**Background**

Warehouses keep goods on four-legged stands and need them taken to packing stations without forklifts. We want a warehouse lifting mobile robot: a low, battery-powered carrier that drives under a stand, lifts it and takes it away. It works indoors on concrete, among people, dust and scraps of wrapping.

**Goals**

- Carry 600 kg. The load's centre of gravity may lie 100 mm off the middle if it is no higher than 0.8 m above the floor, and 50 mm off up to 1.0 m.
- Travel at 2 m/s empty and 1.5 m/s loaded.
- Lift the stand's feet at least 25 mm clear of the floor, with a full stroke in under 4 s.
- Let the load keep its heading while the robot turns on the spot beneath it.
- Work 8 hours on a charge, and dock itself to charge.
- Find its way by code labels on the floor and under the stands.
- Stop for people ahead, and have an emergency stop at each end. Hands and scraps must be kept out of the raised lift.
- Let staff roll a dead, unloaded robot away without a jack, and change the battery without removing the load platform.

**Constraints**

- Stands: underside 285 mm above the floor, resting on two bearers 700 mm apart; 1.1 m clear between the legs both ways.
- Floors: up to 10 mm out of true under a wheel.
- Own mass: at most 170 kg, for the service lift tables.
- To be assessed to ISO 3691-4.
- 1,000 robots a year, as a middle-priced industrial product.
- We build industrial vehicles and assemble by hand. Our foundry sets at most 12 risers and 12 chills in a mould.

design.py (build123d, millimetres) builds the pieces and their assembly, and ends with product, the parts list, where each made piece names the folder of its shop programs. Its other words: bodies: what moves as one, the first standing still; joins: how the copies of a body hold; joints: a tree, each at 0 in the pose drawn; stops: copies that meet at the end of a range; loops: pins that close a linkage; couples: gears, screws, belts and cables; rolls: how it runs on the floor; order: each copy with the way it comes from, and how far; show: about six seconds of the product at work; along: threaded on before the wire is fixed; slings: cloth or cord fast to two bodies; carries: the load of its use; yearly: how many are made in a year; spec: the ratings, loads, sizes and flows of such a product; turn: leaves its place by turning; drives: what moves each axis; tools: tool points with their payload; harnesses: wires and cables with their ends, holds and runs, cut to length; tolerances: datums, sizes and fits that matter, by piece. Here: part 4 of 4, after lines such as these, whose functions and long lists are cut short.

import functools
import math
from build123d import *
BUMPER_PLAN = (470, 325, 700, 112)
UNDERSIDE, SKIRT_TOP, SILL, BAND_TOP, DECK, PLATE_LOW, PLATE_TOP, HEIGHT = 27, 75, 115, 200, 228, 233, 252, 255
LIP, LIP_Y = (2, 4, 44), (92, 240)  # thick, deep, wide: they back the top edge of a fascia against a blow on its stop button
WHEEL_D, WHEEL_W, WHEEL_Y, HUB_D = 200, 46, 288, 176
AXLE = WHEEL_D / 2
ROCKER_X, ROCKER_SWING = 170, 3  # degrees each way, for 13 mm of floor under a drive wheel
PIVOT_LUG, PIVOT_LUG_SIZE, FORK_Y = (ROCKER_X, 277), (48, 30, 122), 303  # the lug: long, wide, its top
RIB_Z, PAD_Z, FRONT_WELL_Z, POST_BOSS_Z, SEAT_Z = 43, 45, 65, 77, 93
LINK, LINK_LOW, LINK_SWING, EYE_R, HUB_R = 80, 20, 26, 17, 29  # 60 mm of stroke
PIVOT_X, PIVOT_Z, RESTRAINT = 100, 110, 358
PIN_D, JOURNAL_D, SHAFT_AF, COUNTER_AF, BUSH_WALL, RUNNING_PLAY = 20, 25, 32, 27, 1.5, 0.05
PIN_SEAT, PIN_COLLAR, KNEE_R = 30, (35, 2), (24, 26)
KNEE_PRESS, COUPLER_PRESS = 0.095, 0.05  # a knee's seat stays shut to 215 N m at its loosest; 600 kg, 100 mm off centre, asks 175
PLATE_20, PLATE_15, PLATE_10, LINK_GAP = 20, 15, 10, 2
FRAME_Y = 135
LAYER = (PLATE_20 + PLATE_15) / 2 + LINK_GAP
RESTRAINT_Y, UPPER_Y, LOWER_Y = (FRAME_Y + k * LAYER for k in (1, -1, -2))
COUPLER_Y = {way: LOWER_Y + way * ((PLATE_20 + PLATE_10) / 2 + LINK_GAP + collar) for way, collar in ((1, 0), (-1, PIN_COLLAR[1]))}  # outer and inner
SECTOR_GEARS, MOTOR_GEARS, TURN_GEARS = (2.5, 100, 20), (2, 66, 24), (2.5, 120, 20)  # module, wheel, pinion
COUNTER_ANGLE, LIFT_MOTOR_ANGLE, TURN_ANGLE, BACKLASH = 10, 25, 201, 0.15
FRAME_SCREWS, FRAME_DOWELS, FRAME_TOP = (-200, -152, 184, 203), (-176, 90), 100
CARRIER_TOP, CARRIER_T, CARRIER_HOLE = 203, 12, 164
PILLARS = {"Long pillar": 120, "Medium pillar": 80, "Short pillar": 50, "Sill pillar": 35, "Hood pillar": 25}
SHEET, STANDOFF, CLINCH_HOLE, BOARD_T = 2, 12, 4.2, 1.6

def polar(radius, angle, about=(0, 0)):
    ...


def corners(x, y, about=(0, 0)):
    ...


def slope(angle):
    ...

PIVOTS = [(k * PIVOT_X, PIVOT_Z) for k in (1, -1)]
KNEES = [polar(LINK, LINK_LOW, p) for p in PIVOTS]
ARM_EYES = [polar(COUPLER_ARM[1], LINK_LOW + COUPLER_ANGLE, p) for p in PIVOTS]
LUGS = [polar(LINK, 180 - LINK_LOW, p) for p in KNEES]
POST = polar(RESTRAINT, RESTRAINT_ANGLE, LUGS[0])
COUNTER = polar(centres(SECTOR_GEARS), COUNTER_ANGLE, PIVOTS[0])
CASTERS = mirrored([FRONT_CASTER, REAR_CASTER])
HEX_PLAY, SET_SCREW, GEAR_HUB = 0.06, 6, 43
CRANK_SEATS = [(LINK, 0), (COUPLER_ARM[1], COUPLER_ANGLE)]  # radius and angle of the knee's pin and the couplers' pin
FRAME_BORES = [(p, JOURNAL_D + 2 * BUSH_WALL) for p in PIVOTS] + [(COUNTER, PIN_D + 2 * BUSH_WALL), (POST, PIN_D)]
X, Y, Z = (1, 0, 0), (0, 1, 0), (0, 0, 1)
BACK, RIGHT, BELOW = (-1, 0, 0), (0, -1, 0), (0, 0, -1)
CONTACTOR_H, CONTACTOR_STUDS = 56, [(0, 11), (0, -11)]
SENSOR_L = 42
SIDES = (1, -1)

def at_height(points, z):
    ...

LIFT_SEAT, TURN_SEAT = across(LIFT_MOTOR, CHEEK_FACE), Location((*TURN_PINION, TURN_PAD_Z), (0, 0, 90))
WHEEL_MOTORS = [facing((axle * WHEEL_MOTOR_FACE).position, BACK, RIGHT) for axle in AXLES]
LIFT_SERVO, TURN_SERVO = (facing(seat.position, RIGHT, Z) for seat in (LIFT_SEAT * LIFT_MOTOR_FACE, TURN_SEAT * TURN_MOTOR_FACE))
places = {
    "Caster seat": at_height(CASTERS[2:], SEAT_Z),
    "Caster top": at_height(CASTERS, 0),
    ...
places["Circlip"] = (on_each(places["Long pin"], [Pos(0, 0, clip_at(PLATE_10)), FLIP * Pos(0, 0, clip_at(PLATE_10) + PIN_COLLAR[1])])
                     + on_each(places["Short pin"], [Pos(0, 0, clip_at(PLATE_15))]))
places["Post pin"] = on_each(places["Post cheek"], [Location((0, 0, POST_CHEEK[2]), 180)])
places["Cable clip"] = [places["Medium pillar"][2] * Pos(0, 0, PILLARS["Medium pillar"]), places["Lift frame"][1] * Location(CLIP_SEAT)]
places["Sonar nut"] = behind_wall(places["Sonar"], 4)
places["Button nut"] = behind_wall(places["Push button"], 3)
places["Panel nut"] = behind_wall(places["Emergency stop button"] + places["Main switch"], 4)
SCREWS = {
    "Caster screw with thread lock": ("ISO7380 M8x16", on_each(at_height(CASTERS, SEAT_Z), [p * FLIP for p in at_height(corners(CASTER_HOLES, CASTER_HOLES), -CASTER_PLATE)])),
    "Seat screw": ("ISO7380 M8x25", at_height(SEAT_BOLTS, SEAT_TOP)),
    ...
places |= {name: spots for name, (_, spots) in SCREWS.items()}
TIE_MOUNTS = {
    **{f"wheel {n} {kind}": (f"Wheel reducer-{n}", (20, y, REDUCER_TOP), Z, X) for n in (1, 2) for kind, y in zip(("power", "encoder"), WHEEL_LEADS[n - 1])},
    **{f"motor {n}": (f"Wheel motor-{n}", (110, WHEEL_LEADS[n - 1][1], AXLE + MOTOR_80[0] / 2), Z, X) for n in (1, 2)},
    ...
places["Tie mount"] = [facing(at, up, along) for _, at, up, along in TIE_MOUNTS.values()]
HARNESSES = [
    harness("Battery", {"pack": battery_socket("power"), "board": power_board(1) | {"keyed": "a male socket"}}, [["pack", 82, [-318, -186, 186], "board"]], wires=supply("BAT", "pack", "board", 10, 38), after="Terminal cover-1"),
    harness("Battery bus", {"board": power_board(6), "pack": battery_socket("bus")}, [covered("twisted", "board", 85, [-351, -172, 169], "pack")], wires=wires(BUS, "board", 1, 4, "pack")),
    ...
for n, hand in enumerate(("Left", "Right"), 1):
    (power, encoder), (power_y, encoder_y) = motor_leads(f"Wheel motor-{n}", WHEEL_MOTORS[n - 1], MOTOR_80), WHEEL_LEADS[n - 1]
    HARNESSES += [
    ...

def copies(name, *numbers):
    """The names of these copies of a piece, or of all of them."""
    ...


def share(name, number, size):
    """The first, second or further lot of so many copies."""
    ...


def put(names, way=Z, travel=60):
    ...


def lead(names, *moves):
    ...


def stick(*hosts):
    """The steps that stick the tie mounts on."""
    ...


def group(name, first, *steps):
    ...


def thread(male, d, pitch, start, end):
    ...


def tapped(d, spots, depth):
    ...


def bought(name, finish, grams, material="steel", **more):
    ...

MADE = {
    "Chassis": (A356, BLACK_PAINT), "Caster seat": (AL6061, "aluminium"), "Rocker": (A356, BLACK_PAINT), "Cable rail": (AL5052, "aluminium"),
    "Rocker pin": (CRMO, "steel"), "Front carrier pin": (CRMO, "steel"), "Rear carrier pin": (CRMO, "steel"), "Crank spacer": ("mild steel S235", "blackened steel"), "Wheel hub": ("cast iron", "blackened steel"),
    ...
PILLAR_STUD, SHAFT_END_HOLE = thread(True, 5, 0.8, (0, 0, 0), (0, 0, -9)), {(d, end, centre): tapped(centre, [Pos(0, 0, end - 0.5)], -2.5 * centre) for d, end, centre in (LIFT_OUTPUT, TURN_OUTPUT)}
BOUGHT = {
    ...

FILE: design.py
    "Circlip": bought("circlip DIN 471 20 x 1.2", "blackened steel", 1.5, "spring steel"),
    "Dowel": {"bought": "ISO2338 8x24"}, "Pinion washer": bought("mudguard washer 5.3 x 20 x 1.5", "zinc steel", 3.5),
    "Large pinion washer": bought("thick washer 8.4 x 30 x 3", "zinc steel", 15),
    "Camera nut": {"bought": "ISO10511 M4"}, "Contact nut": {"bought": "ISO4032 M6"}, "Contactor nut": {"bought": "ISO7040 M5"},
    "Sensor nut": {"bought": "ISO4035 M12x1"}, "Board standoff": {"bought": f"STANDOFF M3x{STANDOFF}"},
    **{name: bought(f"hexagon spacer M5 x {length}, male-female", "aluminium", round(0.235 * length), "aluminium", threads=[PILLAR_STUD] + tapped(5, [Pos(0, 0, length)], -12))
       for name, length in PILLARS.items()},
    "Bumper": bought("self-adhesive safety edge, two normally closed channels, 24 V", "black rubber", 450, "rubber EPDM"),
    "Sonar": bought("ultrasonic sensor M18, 24 V, 0.1 to 1.5 m", "dark grey plastic", 20, "PBT", threads=[thread(True, 18, 1, (0, 0, 0), (0, 0, -22))]),
    "Sonar nut": bought("sensor nut M18 x 1", "black plastic", 2, "PA6", threads=[thread(False, 18, 1, (0, 0, 0), (0, 0, 4))]),
    "Emergency stop button": bought("emergency stop button 22 mm, two normally closed contacts, 24 V 2 A", "red plastic", 35, "PA6", threads=[thread(True, 22, 1, (0, 0, 0), (0, 0, -28))]),
    "Main switch": bought("latching push switch 22 mm, 60 V 5 A", "black plastic", 25, "PA6", threads=[thread(True, 22, 1, (0, 0, 0), (0, 0, -20))]),
    "Panel nut": bought("panel nut M22 x 1", "zinc steel", 6, threads=[thread(False, 22, 1, (0, 0, 0), (0, 0, 4))]),
    "Push button": bought("momentary push button 16 mm, 24 V 3 A", "black plastic", 10, "PA6", threads=[thread(True, 16, 1, (0, 0, 0), (0, 0, -18))]),
    "Button nut": bought("panel nut M16 x 1", "zinc steel", 3, threads=[thread(False, 16, 1, (0, 0, 0), (0, 0, 3))]),
    "Display": bought("serial touch display 3.5 inch, 5 V 1 W, with adhesive gasket", "#a9c8e6 plastic", 70, "PC"),
    "Battery": bought("lithium iron phosphate battery 48 V 24 Ah with management, protection, thermistors and a 40 A fuse, in a steel case with lugs", "#2d4f86 paint", 13000),
    "Servo drive": bought("two-axis servo drive 48 V, 2 x 20 A (60 A peak), CAN, two-channel safe torque off, quick-stop input, a brake supply for each channel; "
                          "channel a has a release input and 24 V encoder outputs", "aluminium", 650, "aluminium"),
    "Safety controller": bought("safety controller PL e, 24 V 3 W: two dual-channel inputs, test pulses, monitored reset, contactor feedback, speed and ramp monitor for two encoders, "
                                "four field select outputs, delayed outputs 4 A", "yellow plastic", 170, "PC"),
    "Terminal cover": bought("clip-on terminal cover of the contactor", "black plastic", 6, "PA6"),
    "Contactor": bought("sealed DC contactor 100 A with mirror contact, coil 24 V 4 W", "black plastic", 190, "PA6", threads=[thread(True, 5, 0.8, (*p, CONTACTOR_H), (*p, CONTACTOR_H + 8)) for p in CONTACTOR_STUDS]),
    "Wireless client": bought("WLAN client with antennas and four Ethernet ports, PoE, 24 V 10 W", "grey plastic", 160, "ABS"),
    "Camera": bought("code reading camera with ring light, PoE 3 W", "black paint", 190, "aluminium"),
    "Laser scanner": bought("laser scanner 10 m, Ethernet, two protective field outputs, four fields chosen by two pairs of inputs, 24 V 3.6 W", "black plastic", 130, "PC", threads=tapped(3, at_height(corners(20, 20), 0), 7)),
    "Proximity sensor": bought("inductive proximity sensor M12 x 1, 4 mm, 24 V PNP", "nickel", 25, "brass", threads=[thread(True, 12, 1, (0, 0, 0), (0, 0, 4 - SENSOR_L))]),
    "Cable clip": bought("rubber-lined P-clip DIN 3016, 12 x 12", "zinc steel", 6),
    "Tie mount": bought("self-adhesive cable tie mount 16 x 16", "black plastic", 1, "PA6"),
}

PAYLOAD = 600
HANDS = list(zip((1, 2), ("left", "right"), SIDES))
QUARTERS = list(enumerate(("front left", "front right", "rear left", "rear right"), 1))
CRANK_KINDS = [(1, "front", "Sector link"), (2, "rear", "Lower link")]
COUPLERS = {f"{hand} {side} coupler": k * y for _, hand, k in HANDS for side, y in zip(("outer", "inner"), COUPLER_Y.values())}
LINKS = copies("Upper link") + copies("Restraint rod") + copies("Coupler")
LINK_BODIES = [f"{q} upper link" for _, q in QUARTERS] + [f"{hand} restraint rod" for _, hand, _ in HANDS] + list(COUPLERS)
BUSH_PLACES = {bush: place for name in ("Link bush", "Coupler bush") for bush, place in zip(copies(name), places[name])}
LINK_BUSHES = {link: list(BUSH_PLACES)[2 * n:2 * n + 2] for n, link in enumerate(LINKS)}


def hinge(name, on, at, axis, moves=None, **more):
    return {"name": name, "type": "hinge", "on": on, "moves": moves or name, "at": list(at), "axis": axis, **more}


def pivot(name, on, point, y, **more):
    return hinge(name, on, (point[0], y, point[1]), RIGHT, **more)


def loop(first, second, point, y):
    return {"between": [first, second], "at": [point[0], y, point[1]], "axis": RIGHT}


def drive(joint, motor, number, rated, peak, speed):
    return {"joint": joint, "by": [f"{motor}-{number}", f"{motor} rotor-{number}"], "rated": rated, "peak": peak, "speed": speed, "brake": True}


def reduction(rotor, output, ratio, reducer, number=1):
    return {"follows": rotor, "drive": output, "ratio": ratio, "between": [f"{reducer} input-{number}", f"{reducer} output-{number}"], "unit": True}


def unit(name, number=1):
    """The parts of a bought motor or reducer, which go in together."""
    return [f"{name}{part}-{number}" for part in (("", " rotor") if "motor" in name else ("", " input", " output"))]


bodies = {
    "chassis": ["Chassis-1"],
    **{f"{end} crank": [f"Cross shaft-{n}", *copies(link, 1, 2), *[name for kind in ("Link set screw", "Crank spacer", "Long pin", "Short pin") for name in share(kind, n, 2)],
                        *share("Circlip", n, 4), *share("Circlip", n + 4, 2)] for n, end, link in CRANK_KINDS},
    **{body: [link, *LINK_BUSHES[link]] for body, link in zip(LINK_BODIES, LINKS)},
    "countershaft": ["Countershaft-1", "Sector pinion-1", "Sector pinion-2", "Lift gear-1", *copies("Gear set screw")],
    "lift pinion": ["Lift reducer output-1", "Lift motor pinion-1", "Large pinion washer-1", "Large pinion screw-1"],
    "lift rotor": ["Lift motor rotor-1", "Lift reducer input-1"],
    "carrier": ["Lift carrier-1", "Camera window-1", "Slewing inner ring-1", "Turn reducer-1", "Turn motor-1", "Proximity sensor-3", "Sensor nut-5", *copies("Ring screw"), *copies("Turn reducer screw"),
                *copies("Turn motor screw"), *copies("Front carrier pin"), *copies("Rear carrier pin"), *copies("Keeper screw with thread lock")[2:6],
                "Medium pillar-3", "Cable clip-1", "Clip screw with thread lock-1", "Lift hood-1", *copies("Hood pillar"), *copies("Hood screw with thread lock")],
    "turn pinion": ["Turn reducer output-1", "Turn pinion-1", "Pinion washer-1", "Pinion screw with thread lock-1"],
    "turn rotor": ["Turn motor rotor-1", "Turn reducer input-1"],
    "plate": ["Lifting plate-1", "Slewing gear ring-1", "Mat-1", "Centre disc-1", "Zero target screw-1", *copies("Plate screw"), *copies("Disc screw")],
}
joints = [
    pivot("lift", "chassis", PIVOTS[0], 0, moves="front crank", range=[0, LINK_SWING]),  # degrees of the crank for 60 mm of the plate
    pivot("rear crank", "chassis", PIVOTS[1], 0),
    *[pivot(f"{end} {hand} upper link", f"{end} crank", knee, k * UPPER_Y) for end, knee in zip(("front", "rear"), KNEES) for _, hand, k in HANDS],
    *[pivot(name, "front crank", ARM_EYES[0], y) for name, y in COUPLERS.items()],
    pivot("carrier", "front left upper link", LUGS[0], UPPER_Y),
    pivot("countershaft", "chassis", COUNTER, 0),
    hinge("lift pinion", "chassis", LIFT_SEAT.position, RIGHT),
    hinge("lift rotor", "chassis", LIFT_SERVO.position, RIGHT),
    hinge("turn", "carrier", (0, 0, CARRIER_TOP + 15), Z, moves="plate"),
    hinge("turn pinion", "carrier", TURN_SEAT.position, Z),
    hinge("turn rotor", "carrier", TURN_SERVO.position, RIGHT),
]
loops = [loop("front right upper link", "carrier", LUGS[0], -UPPER_Y), *[loop(name, "rear crank", ARM_EYES[1], y) for name, y in COUPLERS.items()]]
couples = [
    {"follows": "countershaft", "drive": "lift", "ratio": -SECTOR_GEARS[1] / SECTOR_GEARS[2], "between": ["Sector pinion-1", "Sector link-1"]},  # the right-hand pair meshes too
    {"follows": "lift pinion", "drive": "countershaft", "ratio": -MOTOR_GEARS[1] / MOTOR_GEARS[2], "between": ["Lift motor pinion-1", "Lift gear-1"]},
    {"follows": "turn pinion", "drive": "turn", "ratio": -TURN_GEARS[1] / TURN_GEARS[2], "between": ["Turn pinion-1", "Slewing gear ring-1"]},
    reduction("lift rotor", "lift pinion", 70, "Lift reducer"),
    reduction("turn rotor", "turn pinion", 40, "Turn reducer"),
]
# Lift: 962 to 1 at 75 %; the drive holds the motor to 1.95 N m (2.2 at peak), which the reducer bears. Turn: 240 to 1 at 89 %. Wheels: 14 to 1 at 95 %, 2 m/s.
drives = [drive("lift", "Lift motor", 1, 1400, 1600, 9), drive("turn", "Turn motor", 1, 270, 450, 75)]
for n, hand, k in HANDS:
    bodies[f"{hand} rocker"] = [f"Rocker-{n}", f"Wheel reducer-{n}", f"Wheel motor-{n}", f"Rocker pin-{n}", f"Keeper screw with thread lock-{n}", f"Caster top-{n}",
                                *share("Caster screw with thread lock", n, 4), *share("Wheel reducer screw", n, 4), *share("Motor screw", n, 4)]
    bodies[f"{hand} wheel"] = [f"Wheel reducer output-{n}", f"Wheel hub-{n}", f"Tyre-{n}", f"Hub cap-{n}", *share("Wheel screw", n, 8), *share("Hub cap screw", n, 6)]
    bodies[f"{hand} rotor"] = [f"Wheel motor rotor-{n}", f"Wheel reducer input-{n}"]
    joints += [
        pivot(f"{hand} rocker", "chassis", (ROCKER_X, AXLE), k * PIVOT_LUG[1], range=[-ROCKER_SWING, ROCKER_SWING]),
        hinge(f"{hand} wheel", f"{hand} rocker", (0, k * WHEEL_Y, AXLE), Y),
        hinge(f"{hand} rotor", f"{hand} rocker", WHEEL_MOTORS[n - 1].position, X),
        pivot(f"{hand} restraint rod", "chassis", POST, k * RESTRAINT_Y),
    ]
    loops += [loop(f"rear {hand} upper link", "carrier", LUGS[1], k * UPPER_Y), loop(f"{hand} restraint rod", "carrier", LUGS[0], k * RESTRAINT_Y)]
    couples.append(reduction(f"{hand} rotor", f"{hand} wheel", 14 * k, "Wheel reducer", n))
    drives.append(drive(f"{hand} wheel", "Wheel motor", n, 32, 95, 1150))
for (n, quarter), host in zip(QUARTERS, ("left rocker", "right rocker", "chassis", "chassis")):
    bodies[f"{quarter} swivel"] = [f"Caster fork-{n}"]
    joints.append(hinge(f"{quarter} swivel", host, (*CASTERS[n - 1], SEAT_Z - 12), Z))
CASTER_WHEELS = [(f"{quarter} {wheel}", f"{quarter} swivel") for wheel in ("caster", "caster twin") for _, quarter in QUARTERS]
for (wheel, swivel), name, spot in zip(CASTER_WHEELS, copies("Caster wheel"), places["Caster wheel"]):
    bodies[wheel] = [name]
    joints.append(hinge(wheel, swivel, spot.position, Y))

MOUNT_HOSTS = list(zip(copies("Tie mount"), (host for host, *_ in TIE_MOUNTS.values())))
for members in list(bodies.values())[1:]:
    members += [name for name, host in MOUNT_HOSTS if host in members]
CRANK_LINKS = list(enumerate(copies("Sector link", 1, 2) + copies("Lower link", 1, 2), 1))
joins = [
    *[[f"{pin}-{n}", link, "press"] for n, link in CRANK_LINKS for pin in ("Long pin", "Short pin")],
    *[[bush, link, "press"] for link, bushes in LINK_BUSHES.items() for bush in bushes],  # wrapped bushes are sold oversize for an H7 seat, and drawn at its size
    *[[bush, f"Lift frame-{n}", "press"] for n in (1, 2) for bush in share("Shaft bush", n, 2) + [f"Countershaft bush-{n}"]],
    *[[post, sheet, "press"] for n, sheet in ((1, "Controller tray-1"), (2, "Power tray-1")) for post in share("Board standoff", n, 4)],  # self-clinching
    *[[dowel, "Chassis-1", "press"] for dowel in copies("Dowel")],  # m6 in H7, tapped in and drawn at 8
    *[[clip, pin, "snap"] for clip, pin in zip(copies("Circlip"), sorted(2 * copies("Long pin")) + copies("Short pin"))],
    *[[bush, "Chassis-1", "press"] for bush in copies("Rocker bush")],
    ["Terminal cover-1", "Contactor-1", "clamp"],
    *[[f"Tyre-{n}", f"Wheel hub-{n}", "overmould"] for n in (1, 2)],
    *[[f"Bumper-{n}", "Chassis-1", "glue"] for n in (1, 2)],
    ["Bellows-1", "Bellows rim-1", "glue"], ["Bellows-1", "Lift hood-1", "glue"],
    *[[name, host, "glue"] for name, host in MOUNT_HOSTS],
    ["Mat-1", "Lifting plate-1", "glue"], ["Camera window-1", "Lift carrier-1", "glue"], ["Floor window-1", "Chassis-1", "glue"],  # the windows lie on 1 mm of elastic tape
    ["Left lens-1", "Front fascia-1", "glue"], ["Right lens-1", "Front fascia-1", "glue"], ["Display-1", "Rear fascia-1", "glue"],
]


def fit_clip(n):
    return [put(f"{name}-{n}", list(Plane(places["Cable clip"][n - 1]).z_dir), 20) for name in ("Cable clip", "Clip screw with thread lock")]


def fit_pin(pin, n, keeper):
    return [put(name, (0, SIDES[n - 1], 0), 100) for name in (f"{pin}-{n}", f"Keeper screw with thread lock-{keeper}")]


def fit_caster(n):
    return [put([f"Caster top-{n}", f"Caster fork-{n}", *copies("Caster wheel", n, n + len(CASTERS))], BELOW), put(share("Caster screw with thread lock", n, 4), BELOW, 20)]


order = [{"put": ["Chassis-1"]}, put(copies("Dowel")), put(copies("Rocker bush", 1, 4), Y), put(copies("Rocker bush", 2, 3), RIGHT), put("Floor window-1"), *stick("Chassis-1")]
for n, hand, _ in HANDS:
    order += [group(f"rear {hand} caster", f"Caster seat-{n}", *fit_caster(n + 2)), put(f"@rear {hand} caster", Z, 150)]
order += [
    group("cameras", "Camera bridge-1", put("Camera-1"), put("Camera-2", BELOW, 100), put(copies("Camera screw")), put(copies("Camera nut"), BELOW, 100)),
    group("limit sensors", "Limit bracket-1", put(copies("Proximity sensor", 1, 2), Y), put(copies("Sensor nut", 1, 3), Y), put(copies("Sensor nut", 2, 4), RIGHT), *stick("Limit bracket-1")),
    put("@cameras", Z, 150), put([*copies("Servo drive"), "Contactor-1", "Safety controller-1", "Wireless client-1"], Z, 150), put(copies("Unit screw with nylon patch")[:-2], Z, 150),
    group("controller tray", "Controller tray-1", put(share("Board standoff", 1, 4), BELOW)), group("power tray", "Power tray-1", put(share("Board standoff", 2, 4), BELOW)),
    put(copies("Seat screw")), put("@power tray"), put(share("Tray screw with thread lock", 2, 4)), *stick("Power tray-1", "Caster seat-1", "Camera bridge-1", "Wireless client-1"),
    *[group(link, link, *[put(bush, list(Plane(BUSH_PLACES[bush]).z_dir)) for bush in bushes]) for link, bushes in LINK_BUSHES.items()],
    *[group(link, link, put([f"Long pin-{n}", f"Short pin-{n}"], RIGHT if n % 2 else Y)) for n, link in CRANK_LINKS],
    *[group(f"{end} crank", f"Cross shaft-{n}", put(f"@{link}-1", Y, 100), put(f"@{link}-2", RIGHT, 100), put(f"Crank spacer-{2 * n - 1}", Y), put(f"Crank spacer-{2 * n}", RIGHT),
            put(share("Link set screw", n, 2), list(Plane(places["Link set screw"][2 * n - 1]).z_dir))) for n, end, link in CRANK_KINDS],
    group("countershaft", "Countershaft-1", put("Lift gear-1", RIGHT, 150), put("Sector pinion-2", RIGHT, 100), put("Sector pinion-1", Y, 100),
          *[put(name, list(Plane(spot).z_dir)) for name, spot in zip(copies("Gear set screw"), places["Gear set screw"])]),
    *[group(f"{hand} frame", f"Lift frame-{n}", put(share("Shaft bush", n, 2) + [f"Countershaft bush-{n}"], (0, -k, 0)), *fit_clip(2) * (hand == "right")) for n, hand, k in HANDS],
    group("carrier", "Lift carrier-1", put("Proximity sensor-3"), put("Sensor nut-5"), put(unit("Turn reducer"), BELOW, 100), put(copies("Turn reducer screw")),
          put(unit("Turn motor"), Y, 100), put(copies("Turn motor screw"), Y, 150), put(["Slewing inner ring-1", "Slewing gear ring-1"]), put(copies("Ring screw")),
          put("Turn pinion-1"), put("Pinion washer-1"), put("Pinion screw with thread lock-1"), put(copies("Hood pillar")), put("Medium pillar-3", BELOW, 120), *fit_clip(1)),
    group("lift", "@front crank", put("@rear crank", BACK, 100),
          *[step for n, _, k in HANDS for step in (lead(f"@Coupler-{2 * n}", (0, -30 * k, 0), (0, 0, -100)), lead(copies("Circlip", 2 * n, 2 * n + 4), (0, -10 * k, 0), (0, 0, -100)),
                                                    *[put(f"@{link}", (0, k, 0)) for link in (f"Coupler-{2 * n - 1}", *copies("Upper link", n, n + 2))],
                                                    put(copies("Circlip", 2 * n - 1, 2 * n + 3, n + 8, n + 10), (0, k, 0)))],
          put("@countershaft", (1, 0, slope(COUNTER_ANGLE)), 100), put("@left frame", Y), put("@right frame", RIGHT), put("@carrier", Z, 200),
          *[step for n, _, k in HANDS for step in (*fit_pin("Rear carrier pin", n, n + 4), put(f"@Restraint rod-{n}", BELOW, 180), *fit_pin("Front carrier pin", n, n + 2),
                                                    put(f"Post cheek-{n}", (0, k, 0)), *fit_pin("Post pin", n, n + 6), put(share("Cheek screw", n, 2), (0, k, 0)))]),  # the pin lines the cheek up
]
for n, hand, k in HANDS:
    out, inward = (0, k, 0), (0, -k, 0)
    order += [group(f"{hand} wheel", f"Wheel hub-{n}", put(f"Tyre-{n}", out)),  # the tyre is moulded on its hub
              group(f"{hand} drive unit", f"Rocker-{n}", put(unit("Wheel reducer", n), inward), put(share("Wheel reducer screw", n, 4), inward, 120),
                    lead(unit("Wheel motor", n), (40, 0, 0), (0, -120 * k, 0)), put(share("Motor screw", n, 4), X, 180), *fit_caster(n), put(f"@{hand} wheel", out), put(share("Wheel screw", n, 8), out),
                    put(f"Hub cap-{n}", out), put(share("Hub cap screw", n, 6), out), *stick(f"Wheel reducer-{n}", f"Wheel motor-{n}")),
              put(f"@{hand} drive unit", Z, 250), put(f"Rocker pin-{n}", out, 80), put(f"Keeper screw with thread lock-{n}", out)]
order += [
    put(copies("Tow screw with nylon patch"), Z, 80), put(copies("Short pillar")), put("@controller tray"), put(share("Tray screw with thread lock", 1, 4)),
    put("@lift", Z, 250), put(copies("Long frame screw"), Z, 120),
    *[lead(f"Frame screw-{n + first}", (0, 0, 37), *along, (0, 0, 30), (0, 40 * k, 0), (0, 0, 150)) for first, along in ((2, [(FRAME_SCREWS[0] - FRAME_SCREWS[1], 0, 0)]), (0, [])) for n, _, k in HANDS],
    put("@limit sensors", Z, 200), put(copies("Unit screw with nylon patch")[-2:], Z, 200),
    put("Controller board-1", Z, 150), lead("Power board-1", (0, 0, 10), (0, -11, 0), (0, 0, 150)), put(copies("Board screw")),
    put("Bumper-1", X, 250), put("Bumper-2", BACK, 250), put(copies("Long pillar") + copies("Medium pillar", 1, 2)),
    group("lift drive", "Lift motor bracket-1", put(unit("Lift reducer"), Y), put(copies("Lift reducer screw"), RIGHT), put(unit("Lift motor"), Y), put(share("Motor screw", 3, 4), Y, 180)),
    lead("@lift drive", (0, 0, 50), (8, 0, 0), (0, 0, 200)), put(copies("Bracket screw"), Z, 200), *[lead(name, (0, -45, 0), (0, 0, 150)) for name in ("Lift motor pinion-1", "Large pinion washer-1", "Large pinion screw-1")],
    group("scanner", "Scanner plate-1", put("Laser scanner-1"), put(copies("Scanner screw"), BELOW)), put("@scanner"), put(copies("Scanner plate screw")),
    put(copies("Shoulder screw"), Z, 200), put("Battery-1", BACK, 280), put(copies("Battery screw with thread lock"), Z, 180), put(copies("Sill pillar")),
    put(copies("Arch trim", 1, 2), Z, 200), put(copies("Trim screw")), put(copies("Shell", 1, 2), Z, 200), put(copies("Cable rail")), put(copies("Rail screw")),
    group("front fascia", "Front fascia-1", put(["Left lens-1", "Right lens-1", "Emergency stop button-1", *copies("Sonar")], X), put(["Panel nut-1", *copies("Sonar nut")], BACK),
          put(copies("Light board", 1, 2), BACK), put(copies("Light screw"), BACK), *stick("Front fascia-1")),
    group("rear fascia", "Rear fascia-1", put(["Display-1", "Main switch-1", "Emergency stop button-2", *copies("Push button"), *copies("Charge contact", 1, 2)], BACK),
          put(["Panel nut-2", "Panel nut-3", *copies("Button nut"), *copies("Contact nut", 1, 2)], X), put(copies("Contact nut", 3, 4), X), *stick("Rear fascia-1")),
    put("@front fascia", X, 150), put("@rear fascia", BACK, 150),
    put(copies("Sill screw"), Z, 120), put(copies("Contactor nut")), put("Terminal cover-1", Z, 20), put("Camera window-1"),
    put("Bellows rim-1"), put(copies("Rim screw with thread lock")), put("Bellows-1"), put("Lift hood-1"), put(copies("Hood screw with thread lock")),
    group("plate", "Lifting plate-1", put("Zero target screw-1", BELOW), put("Mat-1")), put("@plate"), put(copies("Plate screw")), put("Centre disc-1"), put(copies("Disc screw")),
    *[lead(f"Top cover-{n}", (0, 0, LIP[1]), (480 * k, 0, 0)) for n, _, k in HANDS], put(copies("Cover screw")),
]

product = {
    "name": "Warehouse lifting mobile robot",
    "yearly": 1000,
    "pieces": {name: {"folder": name.lower().replace(" ", "_"), "material": material, "finish": finish} for name, (material, finish) in MADE.items()}
    | BOUGHT | {name: {"bought": kind} for name, (kind, _) in SCREWS.items()},
    "bodies": bodies, "joins": joins, "joints": joints, "loops": loops, "couples": couples, "drives": drives,
    "stops": [{"joint": f"{hand} rocker", "at": at, "between": [f"Rocker-{n}", other]} for n, hand, _ in HANDS for at, other in ((-ROCKER_SWING, "Chassis-1"), (ROCKER_SWING, f"Tow screw with nylon patch-{n}"))],
    "slings": [["Bellows-1", "chassis", "carrier"]],
    "rolls": {"along": X, "wheels": [[f"{hand} wheel", f"Tyre-{n}"] for n, hand, _ in HANDS] + [[wheel, *bodies[wheel]] for wheel, _ in CASTER_WHEELS]},
    "tools": [{"on": "Centre disc-1", "at": [0, 0, HEIGHT], "payload_kg": PAYLOAD}],
    "carries": [{"on": ["Lifting plate-1"], "newtons": 9.81 * PAYLOAD}],
    "tolerances": {
        "Lift frame": {"general": "ISO 2768-mK", "datums": [[0, PAD_Z, 0], [0, PAD_Z + 5, PLATE_20 / 2]], "features": [{"at": [*p, 0], "size": "H7", "position": 0.08} for p, _ in FRAME_BORES]},
        **{name: {"general": "ISO 2768-mK", "datums": [[(journal - RUNNING_PLAY) / 2, 0, FRAME_Y]],
                  "features": [{"at": [(journal - RUNNING_PLAY) / 2, 0, k * FRAME_Y], "size": "js7"} for k in SIDES]
                  + [{"at": [*polar((seat - HEX_PLAY) / 2, angle), k * LOWER_Y], "place": 0.025} for angle in range(30, 360, 60) for k in SIDES]}
           for name, seat, journal in (("Cross shaft", SHAFT_AF, JOURNAL_D), ("Countershaft", COUNTER_AF, PIN_D))},
        **{name: {"general": "ISO 2768-mK", "datums": [[(PIN_SEAT + press) / 2, 0, 0]],
                  "features": [{"at": [(PIN_SEAT + press) / 2, 0, 0], "size": "h5"}, *[{"at": [(PIN_D - RUNNING_PLAY) / 2, 0, k * LAYER], "size": "js6"} for k in ends]]}
           for name, press, ends in (("Short pin", KNEE_PRESS, [1]), ("Long pin", COUPLER_PRESS, SIDES))},
        **{link: {"general": "ISO 2768-mK", "datums": [[LINK / 2, 0, -PLATE_20 / 2]], "features": [{"at": [*polar(*seat), 0], "size": "H7", "position": 0.05} for seat in CRANK_SEATS]} for _, _, link in CRANK_KINDS},
        "Coupler": {"general": "ISO 2768-mK", "datums": [[PIVOT_X, 0, -PLATE_10 / 2]], "features": [{"at": [x, 0, 0], "size": "H7", "position": 0.03} for x in (0, 2 * PIVOT_X)]},  # so that a pair shares its load
    },
    "harnesses": HARNESSES,
    "order": order,
    "show": [{"move": {"roll": 500}, "seconds": 1.5}, {"move": {"lift": LINK_SWING}, "seconds": 1.5}, {"move": {"turn": 180}, "seconds": 2.4},
             {"move": {"roll": 0}, "seconds": 1.5}, {"move": {"lift": 0}, "seconds": 1.5}],
    "spec": {"size": [2 * BUMPER_PLAN[0], 2 * BUMPER_PLAN[1], HEIGHT], "grams": 148000, "volts": 48, "watts": 140, "run_hours": 8},
}
